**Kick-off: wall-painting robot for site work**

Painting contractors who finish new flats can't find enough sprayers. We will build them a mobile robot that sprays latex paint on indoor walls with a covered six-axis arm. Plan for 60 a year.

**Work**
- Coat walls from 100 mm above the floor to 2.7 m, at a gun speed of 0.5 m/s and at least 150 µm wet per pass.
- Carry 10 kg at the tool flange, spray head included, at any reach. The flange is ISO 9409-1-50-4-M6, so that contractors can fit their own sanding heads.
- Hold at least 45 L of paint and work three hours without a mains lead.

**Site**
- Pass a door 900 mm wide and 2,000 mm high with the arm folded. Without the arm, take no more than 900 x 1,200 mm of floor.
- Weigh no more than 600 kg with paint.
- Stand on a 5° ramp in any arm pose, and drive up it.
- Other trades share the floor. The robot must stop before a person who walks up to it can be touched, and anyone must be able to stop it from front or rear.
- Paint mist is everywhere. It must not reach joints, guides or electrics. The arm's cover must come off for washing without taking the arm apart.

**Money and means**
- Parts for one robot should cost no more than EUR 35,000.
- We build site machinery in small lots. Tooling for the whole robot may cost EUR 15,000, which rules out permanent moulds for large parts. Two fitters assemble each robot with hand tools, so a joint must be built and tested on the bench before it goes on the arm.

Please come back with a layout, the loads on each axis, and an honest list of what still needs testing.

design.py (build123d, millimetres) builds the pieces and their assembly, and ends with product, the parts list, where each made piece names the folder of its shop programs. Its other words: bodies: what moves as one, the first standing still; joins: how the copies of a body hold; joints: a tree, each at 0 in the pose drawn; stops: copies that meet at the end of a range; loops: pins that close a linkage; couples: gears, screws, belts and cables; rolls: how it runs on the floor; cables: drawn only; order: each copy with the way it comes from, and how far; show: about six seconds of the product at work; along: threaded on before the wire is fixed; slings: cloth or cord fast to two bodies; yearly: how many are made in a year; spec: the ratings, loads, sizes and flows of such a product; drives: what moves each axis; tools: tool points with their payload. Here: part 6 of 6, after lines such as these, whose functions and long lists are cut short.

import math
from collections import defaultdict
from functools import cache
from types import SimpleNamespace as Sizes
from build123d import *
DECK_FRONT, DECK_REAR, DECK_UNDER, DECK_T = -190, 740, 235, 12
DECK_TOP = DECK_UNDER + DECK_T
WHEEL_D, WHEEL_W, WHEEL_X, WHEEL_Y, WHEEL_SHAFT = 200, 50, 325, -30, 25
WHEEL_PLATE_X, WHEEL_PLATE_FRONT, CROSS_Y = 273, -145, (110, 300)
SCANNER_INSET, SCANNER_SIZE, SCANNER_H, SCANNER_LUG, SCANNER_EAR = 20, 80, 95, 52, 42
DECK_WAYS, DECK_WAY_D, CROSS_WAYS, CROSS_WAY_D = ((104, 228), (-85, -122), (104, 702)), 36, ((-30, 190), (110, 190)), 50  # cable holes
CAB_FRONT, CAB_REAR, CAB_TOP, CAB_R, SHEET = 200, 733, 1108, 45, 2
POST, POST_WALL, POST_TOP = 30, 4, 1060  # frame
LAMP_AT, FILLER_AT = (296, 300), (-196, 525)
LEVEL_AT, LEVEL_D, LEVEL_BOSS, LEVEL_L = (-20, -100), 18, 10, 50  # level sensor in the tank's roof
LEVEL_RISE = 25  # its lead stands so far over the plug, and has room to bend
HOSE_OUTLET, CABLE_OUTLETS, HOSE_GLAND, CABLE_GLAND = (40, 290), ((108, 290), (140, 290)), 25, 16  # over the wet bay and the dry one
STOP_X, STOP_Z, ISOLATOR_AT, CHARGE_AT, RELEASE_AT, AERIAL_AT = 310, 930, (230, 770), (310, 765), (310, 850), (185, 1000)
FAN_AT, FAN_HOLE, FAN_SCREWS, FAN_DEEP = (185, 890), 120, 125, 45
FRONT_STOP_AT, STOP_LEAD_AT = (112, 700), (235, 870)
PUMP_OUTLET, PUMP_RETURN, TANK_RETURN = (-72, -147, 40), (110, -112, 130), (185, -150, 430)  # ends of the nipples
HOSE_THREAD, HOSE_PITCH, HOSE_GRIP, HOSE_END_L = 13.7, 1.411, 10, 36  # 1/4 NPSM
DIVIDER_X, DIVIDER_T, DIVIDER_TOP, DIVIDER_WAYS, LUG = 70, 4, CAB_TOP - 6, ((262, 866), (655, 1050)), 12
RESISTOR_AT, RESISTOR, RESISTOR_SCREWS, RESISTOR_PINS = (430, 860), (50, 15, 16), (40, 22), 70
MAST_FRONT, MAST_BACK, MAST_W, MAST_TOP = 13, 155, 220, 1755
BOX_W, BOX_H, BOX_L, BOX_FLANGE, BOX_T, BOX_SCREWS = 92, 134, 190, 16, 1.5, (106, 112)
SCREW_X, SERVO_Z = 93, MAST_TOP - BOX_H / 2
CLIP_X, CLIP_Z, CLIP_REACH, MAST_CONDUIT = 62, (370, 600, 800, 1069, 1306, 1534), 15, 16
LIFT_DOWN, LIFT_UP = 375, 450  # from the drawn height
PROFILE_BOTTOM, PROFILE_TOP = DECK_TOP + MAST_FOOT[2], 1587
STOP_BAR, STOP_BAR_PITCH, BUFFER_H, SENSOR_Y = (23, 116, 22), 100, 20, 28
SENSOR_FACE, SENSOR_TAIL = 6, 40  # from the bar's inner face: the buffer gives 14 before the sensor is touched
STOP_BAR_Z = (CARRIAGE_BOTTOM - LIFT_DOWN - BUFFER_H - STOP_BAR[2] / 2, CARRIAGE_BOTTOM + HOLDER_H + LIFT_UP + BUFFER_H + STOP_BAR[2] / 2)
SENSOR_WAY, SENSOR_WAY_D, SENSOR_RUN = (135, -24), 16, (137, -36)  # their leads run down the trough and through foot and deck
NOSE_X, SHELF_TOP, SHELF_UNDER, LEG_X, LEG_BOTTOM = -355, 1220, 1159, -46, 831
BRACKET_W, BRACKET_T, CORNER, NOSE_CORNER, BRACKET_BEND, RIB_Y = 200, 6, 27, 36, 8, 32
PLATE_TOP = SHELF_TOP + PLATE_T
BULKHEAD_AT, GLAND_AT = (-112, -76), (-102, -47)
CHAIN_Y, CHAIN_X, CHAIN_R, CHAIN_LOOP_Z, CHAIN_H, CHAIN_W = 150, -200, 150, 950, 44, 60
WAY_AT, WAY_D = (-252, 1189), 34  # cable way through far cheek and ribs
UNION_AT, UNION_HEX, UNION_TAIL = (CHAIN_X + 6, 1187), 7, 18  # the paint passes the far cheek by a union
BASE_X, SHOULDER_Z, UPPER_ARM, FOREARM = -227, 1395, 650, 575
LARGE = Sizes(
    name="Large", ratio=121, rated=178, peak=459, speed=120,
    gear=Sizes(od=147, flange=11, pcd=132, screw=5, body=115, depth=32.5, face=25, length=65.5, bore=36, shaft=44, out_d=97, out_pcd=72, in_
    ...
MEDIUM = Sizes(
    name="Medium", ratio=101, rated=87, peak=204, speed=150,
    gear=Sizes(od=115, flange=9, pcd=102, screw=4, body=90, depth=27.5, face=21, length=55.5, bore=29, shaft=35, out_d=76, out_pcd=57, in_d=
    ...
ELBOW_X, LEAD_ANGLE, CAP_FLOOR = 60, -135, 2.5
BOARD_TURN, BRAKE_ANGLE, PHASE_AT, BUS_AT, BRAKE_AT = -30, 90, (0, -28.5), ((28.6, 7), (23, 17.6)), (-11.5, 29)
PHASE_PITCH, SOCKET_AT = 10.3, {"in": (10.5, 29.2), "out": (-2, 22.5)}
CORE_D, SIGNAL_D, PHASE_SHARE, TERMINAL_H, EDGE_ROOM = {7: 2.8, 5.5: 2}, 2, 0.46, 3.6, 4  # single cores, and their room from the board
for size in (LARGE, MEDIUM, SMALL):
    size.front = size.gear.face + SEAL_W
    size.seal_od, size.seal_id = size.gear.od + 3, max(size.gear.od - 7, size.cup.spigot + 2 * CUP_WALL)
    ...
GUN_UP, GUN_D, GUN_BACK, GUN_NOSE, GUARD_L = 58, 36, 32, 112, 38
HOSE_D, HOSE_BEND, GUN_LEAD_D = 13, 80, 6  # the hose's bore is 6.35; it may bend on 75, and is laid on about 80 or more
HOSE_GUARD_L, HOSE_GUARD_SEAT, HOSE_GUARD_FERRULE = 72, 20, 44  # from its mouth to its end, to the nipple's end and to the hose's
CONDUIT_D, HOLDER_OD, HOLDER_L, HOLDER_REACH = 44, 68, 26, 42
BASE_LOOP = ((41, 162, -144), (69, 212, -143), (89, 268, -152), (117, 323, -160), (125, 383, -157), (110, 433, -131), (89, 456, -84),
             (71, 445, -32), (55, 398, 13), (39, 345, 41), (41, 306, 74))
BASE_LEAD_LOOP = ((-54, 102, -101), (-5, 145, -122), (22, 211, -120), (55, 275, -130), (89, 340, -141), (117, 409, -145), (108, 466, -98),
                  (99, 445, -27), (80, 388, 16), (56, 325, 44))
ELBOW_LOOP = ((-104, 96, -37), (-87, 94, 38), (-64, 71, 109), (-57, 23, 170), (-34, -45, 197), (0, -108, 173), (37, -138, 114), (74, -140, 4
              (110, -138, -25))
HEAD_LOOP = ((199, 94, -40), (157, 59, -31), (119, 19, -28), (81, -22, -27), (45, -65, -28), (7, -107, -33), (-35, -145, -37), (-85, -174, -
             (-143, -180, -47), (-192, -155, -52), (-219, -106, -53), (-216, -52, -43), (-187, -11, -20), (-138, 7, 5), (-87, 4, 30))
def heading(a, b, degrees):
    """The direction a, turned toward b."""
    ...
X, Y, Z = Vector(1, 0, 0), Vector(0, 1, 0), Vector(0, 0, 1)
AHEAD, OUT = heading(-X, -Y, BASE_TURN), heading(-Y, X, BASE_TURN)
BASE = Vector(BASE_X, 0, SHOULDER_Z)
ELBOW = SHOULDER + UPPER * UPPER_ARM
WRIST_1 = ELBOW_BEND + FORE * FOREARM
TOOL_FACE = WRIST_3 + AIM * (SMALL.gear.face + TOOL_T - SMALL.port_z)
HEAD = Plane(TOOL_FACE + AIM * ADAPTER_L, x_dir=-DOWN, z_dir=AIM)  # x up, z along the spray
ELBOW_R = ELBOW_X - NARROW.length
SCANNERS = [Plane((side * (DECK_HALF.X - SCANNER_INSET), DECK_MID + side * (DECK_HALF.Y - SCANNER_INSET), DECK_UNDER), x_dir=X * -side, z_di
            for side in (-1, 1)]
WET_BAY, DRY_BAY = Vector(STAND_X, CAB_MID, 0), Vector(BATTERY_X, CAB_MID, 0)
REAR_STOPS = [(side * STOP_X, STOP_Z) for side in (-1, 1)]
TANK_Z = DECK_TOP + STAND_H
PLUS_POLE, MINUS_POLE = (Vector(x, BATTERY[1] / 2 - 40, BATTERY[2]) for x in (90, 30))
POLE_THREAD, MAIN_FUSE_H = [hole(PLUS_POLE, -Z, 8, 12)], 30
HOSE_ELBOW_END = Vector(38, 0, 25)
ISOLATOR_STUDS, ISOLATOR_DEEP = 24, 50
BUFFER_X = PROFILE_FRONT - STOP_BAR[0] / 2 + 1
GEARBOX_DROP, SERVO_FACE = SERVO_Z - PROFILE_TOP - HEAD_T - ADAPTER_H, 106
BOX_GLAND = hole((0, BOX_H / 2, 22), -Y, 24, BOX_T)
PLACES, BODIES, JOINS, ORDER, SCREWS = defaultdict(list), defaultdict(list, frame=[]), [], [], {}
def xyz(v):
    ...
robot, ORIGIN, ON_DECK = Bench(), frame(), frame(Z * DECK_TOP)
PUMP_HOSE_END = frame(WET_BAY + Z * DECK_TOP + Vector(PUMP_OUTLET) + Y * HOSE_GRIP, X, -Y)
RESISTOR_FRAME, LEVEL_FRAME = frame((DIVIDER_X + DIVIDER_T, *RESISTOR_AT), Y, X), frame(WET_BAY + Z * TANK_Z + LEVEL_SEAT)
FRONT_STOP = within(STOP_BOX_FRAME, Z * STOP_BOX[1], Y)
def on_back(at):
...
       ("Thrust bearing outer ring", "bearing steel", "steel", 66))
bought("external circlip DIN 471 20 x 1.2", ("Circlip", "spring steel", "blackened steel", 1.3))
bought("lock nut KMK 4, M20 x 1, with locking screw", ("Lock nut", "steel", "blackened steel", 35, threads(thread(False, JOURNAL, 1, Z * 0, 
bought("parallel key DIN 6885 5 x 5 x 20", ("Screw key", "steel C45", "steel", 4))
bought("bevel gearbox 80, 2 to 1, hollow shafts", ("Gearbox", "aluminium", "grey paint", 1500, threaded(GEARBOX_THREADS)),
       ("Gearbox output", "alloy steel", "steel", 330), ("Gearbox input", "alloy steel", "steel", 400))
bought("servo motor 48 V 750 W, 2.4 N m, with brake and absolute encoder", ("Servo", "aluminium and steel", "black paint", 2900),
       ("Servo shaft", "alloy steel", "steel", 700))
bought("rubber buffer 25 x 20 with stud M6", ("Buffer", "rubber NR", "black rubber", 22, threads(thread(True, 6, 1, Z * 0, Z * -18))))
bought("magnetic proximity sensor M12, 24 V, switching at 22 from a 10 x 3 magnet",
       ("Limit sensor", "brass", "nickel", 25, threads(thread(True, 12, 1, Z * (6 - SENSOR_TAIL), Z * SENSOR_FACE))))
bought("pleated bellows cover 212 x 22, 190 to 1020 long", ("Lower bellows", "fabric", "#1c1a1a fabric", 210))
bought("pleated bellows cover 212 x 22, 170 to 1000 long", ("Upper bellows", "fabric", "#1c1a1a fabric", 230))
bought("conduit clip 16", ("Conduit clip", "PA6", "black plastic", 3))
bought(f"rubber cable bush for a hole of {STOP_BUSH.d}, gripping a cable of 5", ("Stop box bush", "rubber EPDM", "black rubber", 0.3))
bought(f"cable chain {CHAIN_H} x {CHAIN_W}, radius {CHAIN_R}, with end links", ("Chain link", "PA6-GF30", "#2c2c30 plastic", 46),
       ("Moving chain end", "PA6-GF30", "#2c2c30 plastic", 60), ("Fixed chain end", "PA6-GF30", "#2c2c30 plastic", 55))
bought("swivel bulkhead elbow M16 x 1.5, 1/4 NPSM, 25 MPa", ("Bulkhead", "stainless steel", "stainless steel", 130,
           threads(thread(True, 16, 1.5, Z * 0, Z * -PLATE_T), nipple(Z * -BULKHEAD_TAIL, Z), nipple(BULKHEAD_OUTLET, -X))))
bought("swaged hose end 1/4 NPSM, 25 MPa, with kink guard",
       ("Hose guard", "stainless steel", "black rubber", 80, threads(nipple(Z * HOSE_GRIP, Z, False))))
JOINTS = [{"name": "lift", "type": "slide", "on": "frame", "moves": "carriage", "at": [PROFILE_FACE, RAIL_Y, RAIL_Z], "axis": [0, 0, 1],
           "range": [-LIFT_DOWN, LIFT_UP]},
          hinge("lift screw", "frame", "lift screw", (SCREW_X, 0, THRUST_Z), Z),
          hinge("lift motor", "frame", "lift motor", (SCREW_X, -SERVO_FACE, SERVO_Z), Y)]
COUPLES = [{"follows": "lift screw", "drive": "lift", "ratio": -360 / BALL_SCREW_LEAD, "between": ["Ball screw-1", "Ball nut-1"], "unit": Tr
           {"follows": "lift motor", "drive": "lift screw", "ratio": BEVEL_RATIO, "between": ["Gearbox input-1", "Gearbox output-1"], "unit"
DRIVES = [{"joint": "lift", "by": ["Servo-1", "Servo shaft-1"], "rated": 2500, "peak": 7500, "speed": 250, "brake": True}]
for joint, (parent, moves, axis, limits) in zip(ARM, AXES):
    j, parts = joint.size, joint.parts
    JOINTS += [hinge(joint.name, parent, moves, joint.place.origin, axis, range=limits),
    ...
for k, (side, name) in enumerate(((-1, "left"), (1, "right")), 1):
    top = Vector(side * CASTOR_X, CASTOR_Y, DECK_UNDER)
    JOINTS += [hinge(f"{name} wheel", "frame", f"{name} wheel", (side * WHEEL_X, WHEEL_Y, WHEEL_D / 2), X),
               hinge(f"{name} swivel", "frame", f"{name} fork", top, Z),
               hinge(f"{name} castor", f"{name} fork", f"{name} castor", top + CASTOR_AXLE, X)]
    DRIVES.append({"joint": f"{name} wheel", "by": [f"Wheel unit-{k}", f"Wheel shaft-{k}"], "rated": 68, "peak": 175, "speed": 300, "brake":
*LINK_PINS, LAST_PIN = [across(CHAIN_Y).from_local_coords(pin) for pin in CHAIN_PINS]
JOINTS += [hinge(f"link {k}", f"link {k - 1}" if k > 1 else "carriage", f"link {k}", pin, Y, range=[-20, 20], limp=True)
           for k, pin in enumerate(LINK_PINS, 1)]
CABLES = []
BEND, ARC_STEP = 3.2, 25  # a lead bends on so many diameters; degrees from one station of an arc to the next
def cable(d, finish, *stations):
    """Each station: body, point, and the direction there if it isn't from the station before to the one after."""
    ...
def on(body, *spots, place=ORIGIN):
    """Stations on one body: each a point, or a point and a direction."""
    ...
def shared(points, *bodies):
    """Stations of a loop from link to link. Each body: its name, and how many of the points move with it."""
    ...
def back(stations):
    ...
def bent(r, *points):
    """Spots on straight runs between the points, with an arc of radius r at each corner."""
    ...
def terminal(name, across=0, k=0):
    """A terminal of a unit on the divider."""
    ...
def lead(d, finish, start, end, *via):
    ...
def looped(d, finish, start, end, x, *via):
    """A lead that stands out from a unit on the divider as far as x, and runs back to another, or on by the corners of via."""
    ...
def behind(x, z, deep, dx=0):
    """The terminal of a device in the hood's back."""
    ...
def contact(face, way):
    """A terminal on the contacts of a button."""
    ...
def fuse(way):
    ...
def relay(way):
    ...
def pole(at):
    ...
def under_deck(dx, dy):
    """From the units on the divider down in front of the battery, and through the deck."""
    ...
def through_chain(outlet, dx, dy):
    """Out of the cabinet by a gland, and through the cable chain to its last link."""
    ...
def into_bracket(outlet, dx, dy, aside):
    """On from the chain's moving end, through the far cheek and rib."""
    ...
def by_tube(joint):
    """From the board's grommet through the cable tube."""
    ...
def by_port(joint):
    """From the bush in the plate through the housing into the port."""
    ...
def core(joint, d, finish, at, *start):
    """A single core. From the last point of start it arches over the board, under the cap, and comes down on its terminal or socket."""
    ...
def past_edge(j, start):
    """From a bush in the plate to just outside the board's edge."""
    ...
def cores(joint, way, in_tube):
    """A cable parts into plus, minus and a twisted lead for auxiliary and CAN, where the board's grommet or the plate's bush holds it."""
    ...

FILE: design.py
# Rails
#   48 V: battery - 125 A main fuse on its pole - isolator - live bar of the fuse block. On that bar: 30 A charging socket, 10 A converter,
#     3 A auxiliary rails, and the feed through both contactors in series to the switched bar. On the switched bar: 30 A lift drive, 30 A wheel drive,
#     30 A arm, 40 A pump, and the brake chopper, which holds it under 56 V when the contactors open on a moving axis.
#     Each branch cable has a second core back to the minus bar.
#   Precharge: relay, 6 A fuse and 10 ohm lie across the second contactor. The first closes on no load, and the relay fills the drives' 8 mF
#     with 5.4 A at most. After 0.5 s, if the drives read within 1 V of the battery, the second closes on 40 A at most; if not, all open again.
#   48 V auxiliary, 3 A: two rails, one for arm and lift and one for the wheels, each through two contacts of the safety relay to the drives'
#     logic, gate supplies and brakes. Without it no transistor can switch and every brake is shut, whatever a moving axis feeds back.
#   24 V, 10 A: converter - safety relay, computer, fan; from these the scanners, radio receiver, level sensor, lamp and gun.
#   Arm: 48 V, auxiliary and CAN run from board to board in PTFE cores under a braid: 12 AWG to the elbow, and 16 AWG behind its 15 A fuse.
#     The computer keeps the arm's draw under 30 A. Both cables at a board share its 50 A screw terminals; auxiliary and CAN have keyed plugs.
#     Each braid ends in a shrunk sleeve, gripped by the board's grommet or the plate's bush: the cable twists between these, and its cores lie still.
#     CAN is terminated in the computer and by the switch on the last board.
# Loads
#   Joint motors and brakes: the joint's board, by a phase lead on screw terminals and a brake lead. Encoder readers: soldered on it.
#     Steady 25, 14 and 7.2 A; for the two seconds of a peak 35, 19 and 8 A. An open brake is held at half voltage, on a quarter of its power.
#   Lift servo, its brake and encoder: lift drive, by the mast conduit. The two limit sensors: lift drive, down the mast and under the deck.
#   Wheel servos, brakes and encoders: wheel drive, one cable each. Pump, pressure sensor and prime valve: its own drive, set by the computer.
#   Lamp: a computer output. Gun solenoid 0.5 A: a computer output, through a contact of the safety relay.
#   Safety relay, 24 of 28 inputs: two channels each from both scanners, three stop buttons, release button, and the receiver's stop, enabling
#     and mode; one each from its reset, both contactors' mirror contacts and the precharge relay's; gun and links charged from the computer.
#   Its eight contacts: one for each contactor's coil, one for the precharge relay's, two in each auxiliary rail, and one in the gun's lead.
#     A scanner, a stop button or 0.3 s without the radio link opens all: brakes and gun close, the pump stops, and its prime valve lets the
#     pressure back to the tank. A contact that has welded shows by its feedback, and bars the reset.
#   Pendant: by aerial and receiver to safety relay and computer. Its user carries it out of the scanners' fields, and resets, starts and stops
#     the robot from there; nothing on the robot itself starts it. With the key on manual and the enabling switch held in its middle position,
#     the fields are muted, gun and pump stay off, and one axis at a time is jogged under power, at 250 mm/s at most.
#   Brakes of lift and arm open only once their motors hold the load. Nothing frees them without power: they are jogged, from battery or charger.
#   Release button: while it is held and no stop button is pressed, the safety relay closes the wheels' auxiliary rail alone, so that the robot
#     can be pushed with both contactors open. A button that is shut at power-up, on one channel only, or for over a minute counts as stuck.
#   Scanners' measurements: computer. The front scanner gives it the distance and the line of the wall, at which the fields end.
#   Level sensor: computer, which shows the litres on the pendant, flashes the lamp at 10 L and when full, and ends the pass at 4 L.
#   Gun and hose are earthed by the hose's braid, the frame and conductive tyres.
# Small plugs, lugs with their screws and boots, hidden ties and the return hose's clips aren't drawn
BLACK, PLUS, SIGNAL, BLUE, PALE = "black rubber", "red rubber", "grey plastic", "#3b3f9e plastic", "#dcd6d0 plastic"
FUSE_WAYS = dict(charge=76, converter=66, wheel_rail=57, plus=44, auxiliary=33, minus=22, feed=4, switched=-14, wheels=-30, lift=-40, chopper=-49,
                 pump=-59, arm=-70, can=-80)
RELAY_WAYS = {way: 5 * k - 35 for k, way in enumerate(("gun", "front stop", "radio", "front scanner", "supply", "left stop", "right stop", "computer",
              "release", "rear scanner", "wheel_rail", "auxiliary", "first contactor", "second contactor", "precharge"))}
(_, FUSE_STUD, _), (_, ISOLATOR_STUD, _) = *pole(PLUS_POLE + Z * MAIN_FUSE_H), *behind(*ISOLATOR_AT, ISOLATOR_DEEP, ISOLATOR_STUDS / 2)
cable(11, PLUS, *on("frame", *bent(BEND * 11, FUSE_STUD, FUSE_STUD + Z * 38, (320, 545, 785), ISOLATOR_STUD - Y * 138, ISOLATOR_STUD)))
lead(11, PLUS, behind(*ISOLATOR_AT, ISOLATOR_DEEP, -ISOLATOR_STUDS / 2), fuse("plus"), (195, 640, 766))
lead(11, BLACK, pole(MINUS_POLE), fuse("minus"), (205, 614, 757))
lead(10, BLACK, behind(*CHARGE_AT, 16), fuse("charge"), (280, 665, 790), (185, 660, 790))  # two cores of 6 mm2
looped(11, PLUS, fuse("feed"), terminal("Contactor", -14, 1), 198)
looped(11, PLUS, terminal("Contactor", 14, 1), terminal("Contactor", -14), 180)
lead(11, PLUS, terminal("Contactor", 14), fuse("switched"), (220, 500, 770))
looped(3, PLUS, terminal("Contactor", -14), terminal("Precharge relay", -5), 155)
for side, start in ((-1, terminal("Precharge relay", 5)), (1, terminal("Contactor", 14))):
    pin = RESISTOR_FRAME.from_local_coords((side * RESISTOR_PINS / 2, 0, RESISTOR[2] / 2))
    looped(3, PLUS, start, on("frame", (pin, Y * side)), 162, (162, pin.Y + side * 14, pin.Z), pin + Y * (side * 14))
looped(6, BLACK, fuse("converter"), terminal("Converter", 30), 165)
lead(8, BLACK, fuse("lift"), terminal("Lift drive", -25), (185, 515, 835))
lead(8, BLACK, fuse("wheels"), terminal("Wheel drive", -35), (185, 572, 835))
looped(5, SIGNAL, terminal("Converter", -25), relay("supply"), 212)
looped(5, SIGNAL, terminal("Converter", -8), terminal("Computer", 5), 168)
lead(4, SIGNAL, terminal("Converter", 10), behind(*FAN_AT, FAN_DEEP, 40), (220, 500, 985))
lead(4, SIGNAL, terminal("Computer", 60), terminal("Lift drive", -10), (175, 452, 915))
lead(4, SIGNAL, terminal("Lift drive", 25), terminal("Wheel drive", -20), (150, 565, 915))
looped(4, SIGNAL, terminal("Computer", 20), relay("computer"), 204)
lead(4, SIGNAL, terminal("Computer", 75), fuse("can"), (172, 465, 850))

for k, (way, end) in enumerate((("precharge", terminal("Precharge relay")), ("second contactor", terminal("Contactor")),  # coil and feedback
                                ("first contactor", terminal("Contactor", 0, 1)), *((rail, fuse(rail)) for rail in ("auxiliary", "wheel_rail")))):
    looped(4, SIGNAL, relay(way), end, 210 + 8 * k)
lead(6, BLACK, fuse("chopper"), terminal("Brake chopper"), (200, 538, 880))
for d, way, at in ((4, "release", RELEASE_AT), (5, "right stop", REAR_STOPS[1])):
    end = contact(on_back(at), -Z)
    looped(d, SIGNAL, relay(way), end, 270, end[0][1] - Z * 20)
looped(5, SIGNAL, terminal("Radio receiver", 0), relay("radio"), 204)
looped(4, SIGNAL, terminal("Radio receiver", 6), terminal("Computer", -40), 190)
looped(3, BLACK, terminal("Radio receiver", -6), behind(*AERIAL_AT, 16), 250, (AERIAL_AT[0], 660, AERIAL_AT[1]))
lead(5, SIGNAL, contact(on_back(REAR_STOPS[0]), Z), relay("left stop"), ((-260, 682, 1020), X + Z),
     ((DIVIDER_X - 10, *DIVIDER_WAYS[1]), X), ((DIVIDER_X + 15, *DIVIDER_WAYS[1]), X), (250, 480, 900))
LEVEL_PLUG, LEVEL_WAY = LEVEL_FRAME.origin + Z * LEVEL_L, (DIVIDER_WAYS[1][0] - 8, DIVIDER_WAYS[1][1])
LEVEL_BEND = LEVEL_PLUG + Z * LEVEL_RISE
looped(4, SIGNAL, terminal("Computer", 40), on("frame", (LEVEL_PLUG, Z)), 180, (180, *LEVEL_WAY), (10, *LEVEL_WAY), (-60, 400, LEVEL_BEND.Z), LEVEL_BEND)
(_, STOP_PIN, _), = contact(FRONT_STOP, X)
lead(5, SIGNAL, contact(FRONT_STOP, X), relay("front stop"),  # round the mast's back and in by the hood's front
     *bent(BEND * 5, STOP_PIN, (185, STOP_PIN.Y, STOP_PIN.Z), (STOP_LEAD_AT[0], 150, STOP_LEAD_AT[1]),
           (STOP_LEAD_AT[0], CAB_FRONT + 10, STOP_LEAD_AT[1]))[1:], ((235, 275, 815), -Z))
lead(4, SIGNAL, on("frame", ((*LAMP_AT, CAB_TOP - 16), -Z)), terminal("Computer", -20), (250, 315, 935))
for d, finish, start, bend, dy, dz in ((10, BLACK, fuse("pump"), (225, 440, 845), 7, -6),
                                       (4, SIGNAL, terminal("Computer", -30), ((178, 295, 888), Vector(0, -5, -3)), 7, 7)):
    way = (DIVIDER_WAYS[0][0] + dy, DIVIDER_WAYS[0][1] + dz)
    lead(d, finish, start, on("frame", (WET_BAY + Vector(75, -40 + dz, DECK_TOP + 190), X)), bend, ((DIVIDER_X + 30, *way), -X),
         ((DIVIDER_X - 5, *way), -X),
         ((22, 280 + dz, 780), -Z), (25, 380 + dz, 490), ((-15, 425 + dz, 437), -X))
for side, dx, y in ((-1, -8, 5), (1, 8, 5)):
    lead(8, BLACK, terminal("Wheel drive", 20 + 10 * side), on("frame", ((side * 70, WHEEL_Y + 30, WHEEL_D / 2), Y)), (230 + dx, 520, 800),
         *under_deck(dx, y),
         ((CROSS_WAYS[1][0] + dx, CROSS_Y[0] + 25, CROSS_WAYS[1][1]), -Y), ((CROSS_WAYS[1][0] + dx, CROSS_Y[0] - 10, CROSS_WAYS[1][1]), -Y),
         (side * 60 + 20, 55, 135))
for k, start in enumerate((relay("front scanner"), terminal("Computer", -70))):  # safety outputs and supply, and measured data
    lead(5, SIGNAL, start, on("frame", ((SCANNER_SIZE / 2, 8 * k - 18, 20), X), place=SCANNERS[0]),
         *under_deck(9 - 9 * k, 19 * k - 7),
         *(((CROSS_WAYS[1][0] - 4 + 8 * k, CROSS_Y[0] + dy, CROSS_WAYS[1][1] + 12), -Y) for dy in (15, -10)), (40, -60 - 8 * k, 208),
         ((-200, DECK_FRONT + 36 - 8 * k, 215), -X))
for k, start in enumerate((relay("rear scanner"), terminal("Computer", 85))):
    x, y = DECK_WAYS[2][0], DECK_WAYS[2][1] - 4 + 8 * k
    lead(5, SIGNAL, start, on("frame", ((SCANNER_SIZE / 2, 8 * k - 18, 20), X), place=SCANNERS[1]), (215, 480, 735 + 8 * k), (135, y - 18, 735),
         ((x, y, 640), -Z), ((x, y, DECK_UNDER), -Z), ((x + 40, y + 4, DECK_UNDER - 20), X))
CONDUIT_Y, GROMMET_Y = -MAST_W / 2 - MAST_CONDUIT / 2 - 2, -MAST_W / 2 - BOX_GLAND.at.Z
BOX_MOUTH = Vector(SCREW_X, GROMMET_Y, SERVO_Z - BOX_H / 2)
cable(MAST_CONDUIT, BLACK, *on("frame", (BOX_MOUTH + Z * 6, -Z), (BOX_MOUTH - Z * 6, -Z), *(((CLIP_X, CONDUIT_Y, z), -Z) for z in CLIP_Z[::-1]),
                               ((-10, CONDUIT_Y - 12, 308), -X), ((*DECK_WAYS[1], DECK_TOP), -Z), ((*DECK_WAYS[1], DECK_UNDER - 5), -Z),
                                ((DECK_WAYS[1][0], -60, CROSS_WAYS[0][1]), Y), ((CROSS_WAYS[0][0], CROSS_Y[0] - 10, CROSS_WAYS[0][1]), Y),
                               ((CROSS_WAYS[0][0], CROSS_Y[0] + 10, CROSS_WAYS[0][1]), Y)))
lead(10, BLACK, terminal("Lift drive", 8), on("frame", ((CROSS_WAYS[0][0], CROSS_Y[0] + 10, CROSS_WAYS[0][1]), Y)), (215, 450, 800),
     *under_deck(-3, -7), (40, 190, CROSS_WAYS[0][1]))
cable(10, BLACK, *on("frame", ((SCREW_X, -SERVO_FACE - 60, SERVO_Z - 45), Y), (BOX_MOUTH + Z * 6, -Z)))
for dx, *down in ((-2, ((BUFFER_X, SENSOR_Y, STOP_BAR_Z[0] + STOP_BAR[2] / 2 - SENSOR_TAIL), -Z), (90, 32, 345), (130, 5, 320)),
                  (2, ((BUFFER_X, -SENSOR_Y, STOP_BAR_Z[1] - STOP_BAR[2] / 2 + SENSOR_TAIL), Z), ((92, -32, 1490), X),
                   *(((*SENSOR_RUN, z), -Z) for z in (1440, 400)))):
    lead(3.5, BLACK, terminal("Lift drive", 16 + dx), on("frame", down[0]), (205, 450, 815), *under_deck(5 * dx - 1, 1.5 * dx - 1),
         *(((CROSS_WAYS[1][0] + dx, CROSS_Y[0] + dy, CROSS_WAYS[1][1] - 11), -Y) for dy in (20, -10)),
         *(((SENSOR_WAY[0] + dx, SENSOR_WAY[1], z), Z) for z in (DECK_UNDER - 5, PROFILE_BOTTOM)),
         *((spot[0], -spot[1]) if len(spot) == 2 else spot for spot in down[:0:-1]))

# Arm: 48 V, auxiliary and CAN in one cable. Its slack hangs under the bracket's nose, so that the plug can be drawn out of the foot
cable(9, BLACK, *fuse("arm"), *on("frame", (195, 480, 850), (195, 380, 920), (165, 300, 1020)), *into_bracket(CABLE_OUTLETS[0], 8, 14, -5),
      *on("carriage", ((-305, -6, 1208), -X), ((-335, -4, 1178), -Z), ((-305, 0, 1149), X), ((BASE_X, 0, SHELF_TOP), Z), ((BASE_X, 0, PLATE_TOP + 30), Z)))
ARM_CABLE, WRIST_CABLE = MEDIUM.cables
cable(ARM_CABLE, BLACK, *on("carriage", ((BASE_X, 0, PLATE_TOP + 30), Z)), *back(by_tube(J1)))
cable(ARM_CABLE, BLACK, *by_port(J1), *back(by_tube(J2)))
cable(ARM_CABLE, BLACK, *by_port(J2), *back(by_port(J3)))
cable(WRIST_CABLE, BLACK, *by_tube(J3), *on("forearm", ((ELBOW_R, 0, 0), -X), ((0, 0, ELBOW_R), Z), place=ELBOW_FRAME), *back(by_port(J4)))
for before, after in ((J4, J5), (J5, J6)):
    cable(WRIST_CABLE, BLACK, *by_tube(before), *back(by_port(after)))
for joint in ARM:
    j, side = joint.size, heading(X, Y, BRAKE_ANGLE)
    cores(joint, "in", in_tube=j is LARGE)
    if joint is not J6:
        cores(joint, "out", in_tube=j is not LARGE)
    way_down, phase = heading(X, Y, LEAD_ANGLE) * j.lead_r, round(PHASE_SHARE * j.motor.lead, 1)
    cable(j.motor.lead, PLUS, *on(joint.housing, *((way_down + Z * z, -Z) for z in (j.stack_z - (j.motor.stack + j.motor.length) / 2, j.plate_z)),
                                  place=joint.place))
    for k in (-1, 0, 1):
        start = way_down + heading(X, Y, LEAD_ANGLE + 120 * k) * (phase / math.sqrt(3)) + Z * j.plate_z
        core(joint, phase, PLUS, (PHASE_AT[0] + k * PHASE_PITCH, PHASE_AT[1]), *past_edge(j, start))
    core(joint, SIGNAL_D, SIGNAL, BRAKE_AT, *(side * r + Z * (j.plate_z - 7) for r in (j.brake.od / 2, j.board / 2 + EDGE_ROOM)))

# Conduit over the elbow; in it the paint hose and the gun's lead
RINGS = [(body, centre + link * along, link) for body, centre, link, _ in HOLDERS for along in (-HOLDER_L / 2, HOLDER_L / 2)]
CONDUIT = [*RINGS[:4], *shared([about(ELBOW, *at) for at in ELBOW_LOOP], ("upper arm", 5), ("forearm", 4)), *RINGS[4:]]
CONDUIT_ENDS = [(body, at + link * along, link) for (body, at, link), along in ((RINGS[0], -12), (RINGS[-1], 12))]
cable(CONDUIT_D, BLACK, CONDUIT_ENDS[0], *CONDUIT[1:-1], CONDUIT_ENDS[1])


def in_conduit(aside):
    ends = [(body, at + link * along, link) for (body, at, link), along in ((RINGS[0], -20), (RINGS[-1], 20))]
    return [(body, at + AHEAD * aside, *way) for body, at, *way in (ends[0], *CONDUIT, ends[1])]


def in_guard(body, place):
    return on(body, (Z * HOSE_GUARD_FERRULE, Z), (Z * HOSE_GUARD_L, Z), place=place)


def at_head(*spots):
    return on("tool", *spots, place=HEAD)


# Paint: sieve - tank - shut-off valve - suction hose - pump and filter - hose out of the wet bay and through the chain - union - short hose - bulkhead -
# hose through the conduit - gun; prime valve - return hose - tank. What is left, and the wash water, runs out by the drain cock.
# At 15 MPa the 519 tip gives 1.5 L a minute in a fan 250 wide: at 0.5 m/s that is 200 um wet and 70 dry.
cable(12, "clear", *on("frame", (WET_BAY + Z * DECK_TOP + Vector(PUMP_RETURN), X), (15, 350, 395), ((54, 330, 520), Z), ((54, 315, 890), Z),
                       (WET_BAY + Z * TANK_Z + Vector(TANK_RETURN), -X)))
PUMP_MOUTH, RISER_X, RISER_TOP = PUMP_HOSE_END.offset(HOSE_END_L).origin, 35, (880, 1020)
RISER_Y = PUMP_MOUTH.Y - HOSE_BEND
cable(HOSE_D, BLUE, *on("frame", *bent(HOSE_BEND, PUMP_MOUTH, PUMP_MOUTH - Y * HOSE_BEND, (RISER_X, RISER_Y, PUMP_MOUTH.Z),
                                       (RISER_X, RISER_Y, RISER_TOP[0]), (*HOSE_OUTLET, RISER_TOP[1]), (*HOSE_OUTLET, POST_TOP))),
      *through_chain(HOSE_OUTLET, CHAIN_X - UNION_AT[0], -10), *on("carriage", (HOSE_ELBOW_END, -X), place=CHAIN_HOSE_END))
cable(HOSE_D, BLUE, *on("carriage", (Z * HOSE_END_L, Z), place=LINK_HOSE_END), *on("carriage", ((UNION_AT[0], RIB_Y - 3, UNION_AT[1]), -Y)),
      *on("carriage", (HOSE_ELBOW_END, -X), place=HOSE_ELBOW_FRAME))
WRIST_BODIES = (("forearm", 3), ("wrist 2", 2), ("tool", 10))
cable(HOSE_D, BLUE, *in_guard("carriage", GUARD_FRAME),
      *shared([about(BASE, *at) for at in BASE_LOOP], ("carriage", 1), ("turret", 7), ("upper arm", 3)),
      *on("upper arm", (X * (GUN_LEAD_D / 2), Z), place=TIE_FRAME), *in_conduit(-4),
      *shared([HEAD.from_local_coords(at) for at in HEAD_LOOP], *WRIST_BODIES), *back(in_guard("tool", GUN_GUARD)))
cable(GUN_LEAD_D, PALE, *relay("gun"), *on("frame", (225, 290, 830), (175, 285, 990)), *into_bracket(CABLE_OUTLETS[1], 9, 2, 7),
      *on("carriage", ((WAY_AT[0] + 7, -RIB_Y - 4, WAY_AT[1]), -Y), ((-215, -72, 1176), X), (-140, GLAND_AT[1] - 2, 1170), ((*GLAND_AT, SHELF_TOP - 4), Z),
          ((*GLAND_AT, PLATE_TOP + 22), Z)),
      *shared([about(BASE, *at) for at in BASE_LEAD_LOOP], ("carriage", 2), ("turret", 6), ("upper arm", 2)),
      *on("upper arm", (X * (-HOSE_D / 2), Z), place=TIE_FRAME), *in_conduit(8),
      *shared([HEAD.offset(HOSE_D).from_local_coords(at) for at in HEAD_LOOP[:-4]], *WRIST_BODIES),
      *at_head((-208, -56, -28), (-170, -26, -10), (-128, -28, 12), (-100, -44, 38), (-76, -47, 47), (-50, -47, 55), (-32, -50, 69), (-14, -56, 83),
               (4, -59, 100), (24, -50, 114), (40, -31, 110), ((GUN_UP - 11, -14, 92), Vector(3, 6, -10))))

# The piped seam of the wrist's bag
cable(2.5, PALE, *(("wrist 1", about(WRIST_1, *at)) for at in ((17, 173, 50), (28, 169, 24), (41, 159, -3), (52, 151, -34), (53, 131, -60))))

SHOW = [{"move": {"lift": 400, "shoulder": -6, "elbow": -28, "wrist pitch": 34}, "seconds": 1.5},
        {"move": {"base": -40, "wrist yaw": -40, "tool roll": 45}, "seconds": 1},
        {"move": {"lift": -350, "shoulder": 16, "elbow": 0, "wrist pitch": -16}, "seconds": 2},
        {"move": {"base": 0, "wrist yaw": 0, "tool roll": -45}, "seconds": 1},
        {"move": {"lift": 0, "shoulder": 0, "elbow": 0, "wrist pitch": 0, "tool roll": 0, "roll": 300}, "seconds": 1.5}]

product = {
    "name": "Latex-paint spraying robot", "yearly": 60, "pieces": PIECES, "bodies": dict(BODIES), "joins": JOINS, "joints": JOINTS,
    "couples": COUPLES, "drives": DRIVES,
    "loops": [{"between": [f"link {len(LINK_PINS)}", "frame"], "at": xyz(LAST_PIN), "axis": [0, 1, 0]}],
    "stops": [{"joint": "lift", "at": at, "between": ["Nut holder-1", f"Buffer-{k}"]} for k, at in ((1, -LIFT_DOWN), (2, LIFT_UP))],
    "rolls": {"along": [0, -1, 0],
              "wheels": [[f"{name} {joint}", f"{piece}-{k}"] for joint, piece in (("wheel", "Drive wheel"), ("castor", "Castor wheel"))
                         for k, name in ((1, "left"), (2, "right"))]},
    # Turret panel and near wrist panel are sewn between these, and ride with one link each
    "slings": [["Skirt-1", "carriage", "turret"], ["Shoulder panel-1", "upper arm", "turret"], ["Far elbow panel-1", "forearm", "upper arm"],
               ["Far wrist panel-1", "forearm", "wrist 1"], ["Tool panel-1", "wrist 2", "wrist 1"],
               *([name, "frame", "carriage"] for name in ("Lower bellows-1", "Upper bellows-1"))],
    "tools": [{"on": "Tool flange-1", "at": xyz(TOOL_FACE), "payload_kg": 8}],  # 10 kg, less the spray head as drawn
    "cables": CABLES, "order": ORDER, "show": SHOW,
    "spec": {"grams": 440000,
             "volts": 48, "mates": [["Tool flange-1", "PCD 50"]],
             "flows": [{"of": "water", "bar": 150, "in": xyz(start), "out": xyz(end), "bore": 4} for start, end in (
                 (CHAIN_HOSE_END.from_local_coords(HOSE_ELBOW_END - X), LINK_HOSE_END.from_local_coords(Z * (HOSE_END_L - 1))),
                 (HOSE_ELBOW_FRAME.from_local_coords(HOSE_ELBOW_END - X), GUARD_FRAME.offset(HOSE_GUARD_FERRULE - 1).origin),
                 (GUN_GUARD.offset(HOSE_GUARD_FERRULE - 1).origin, HEAD.from_local_coords((GUN_UP, 0, GUN_NOSE - 1))))]},
}
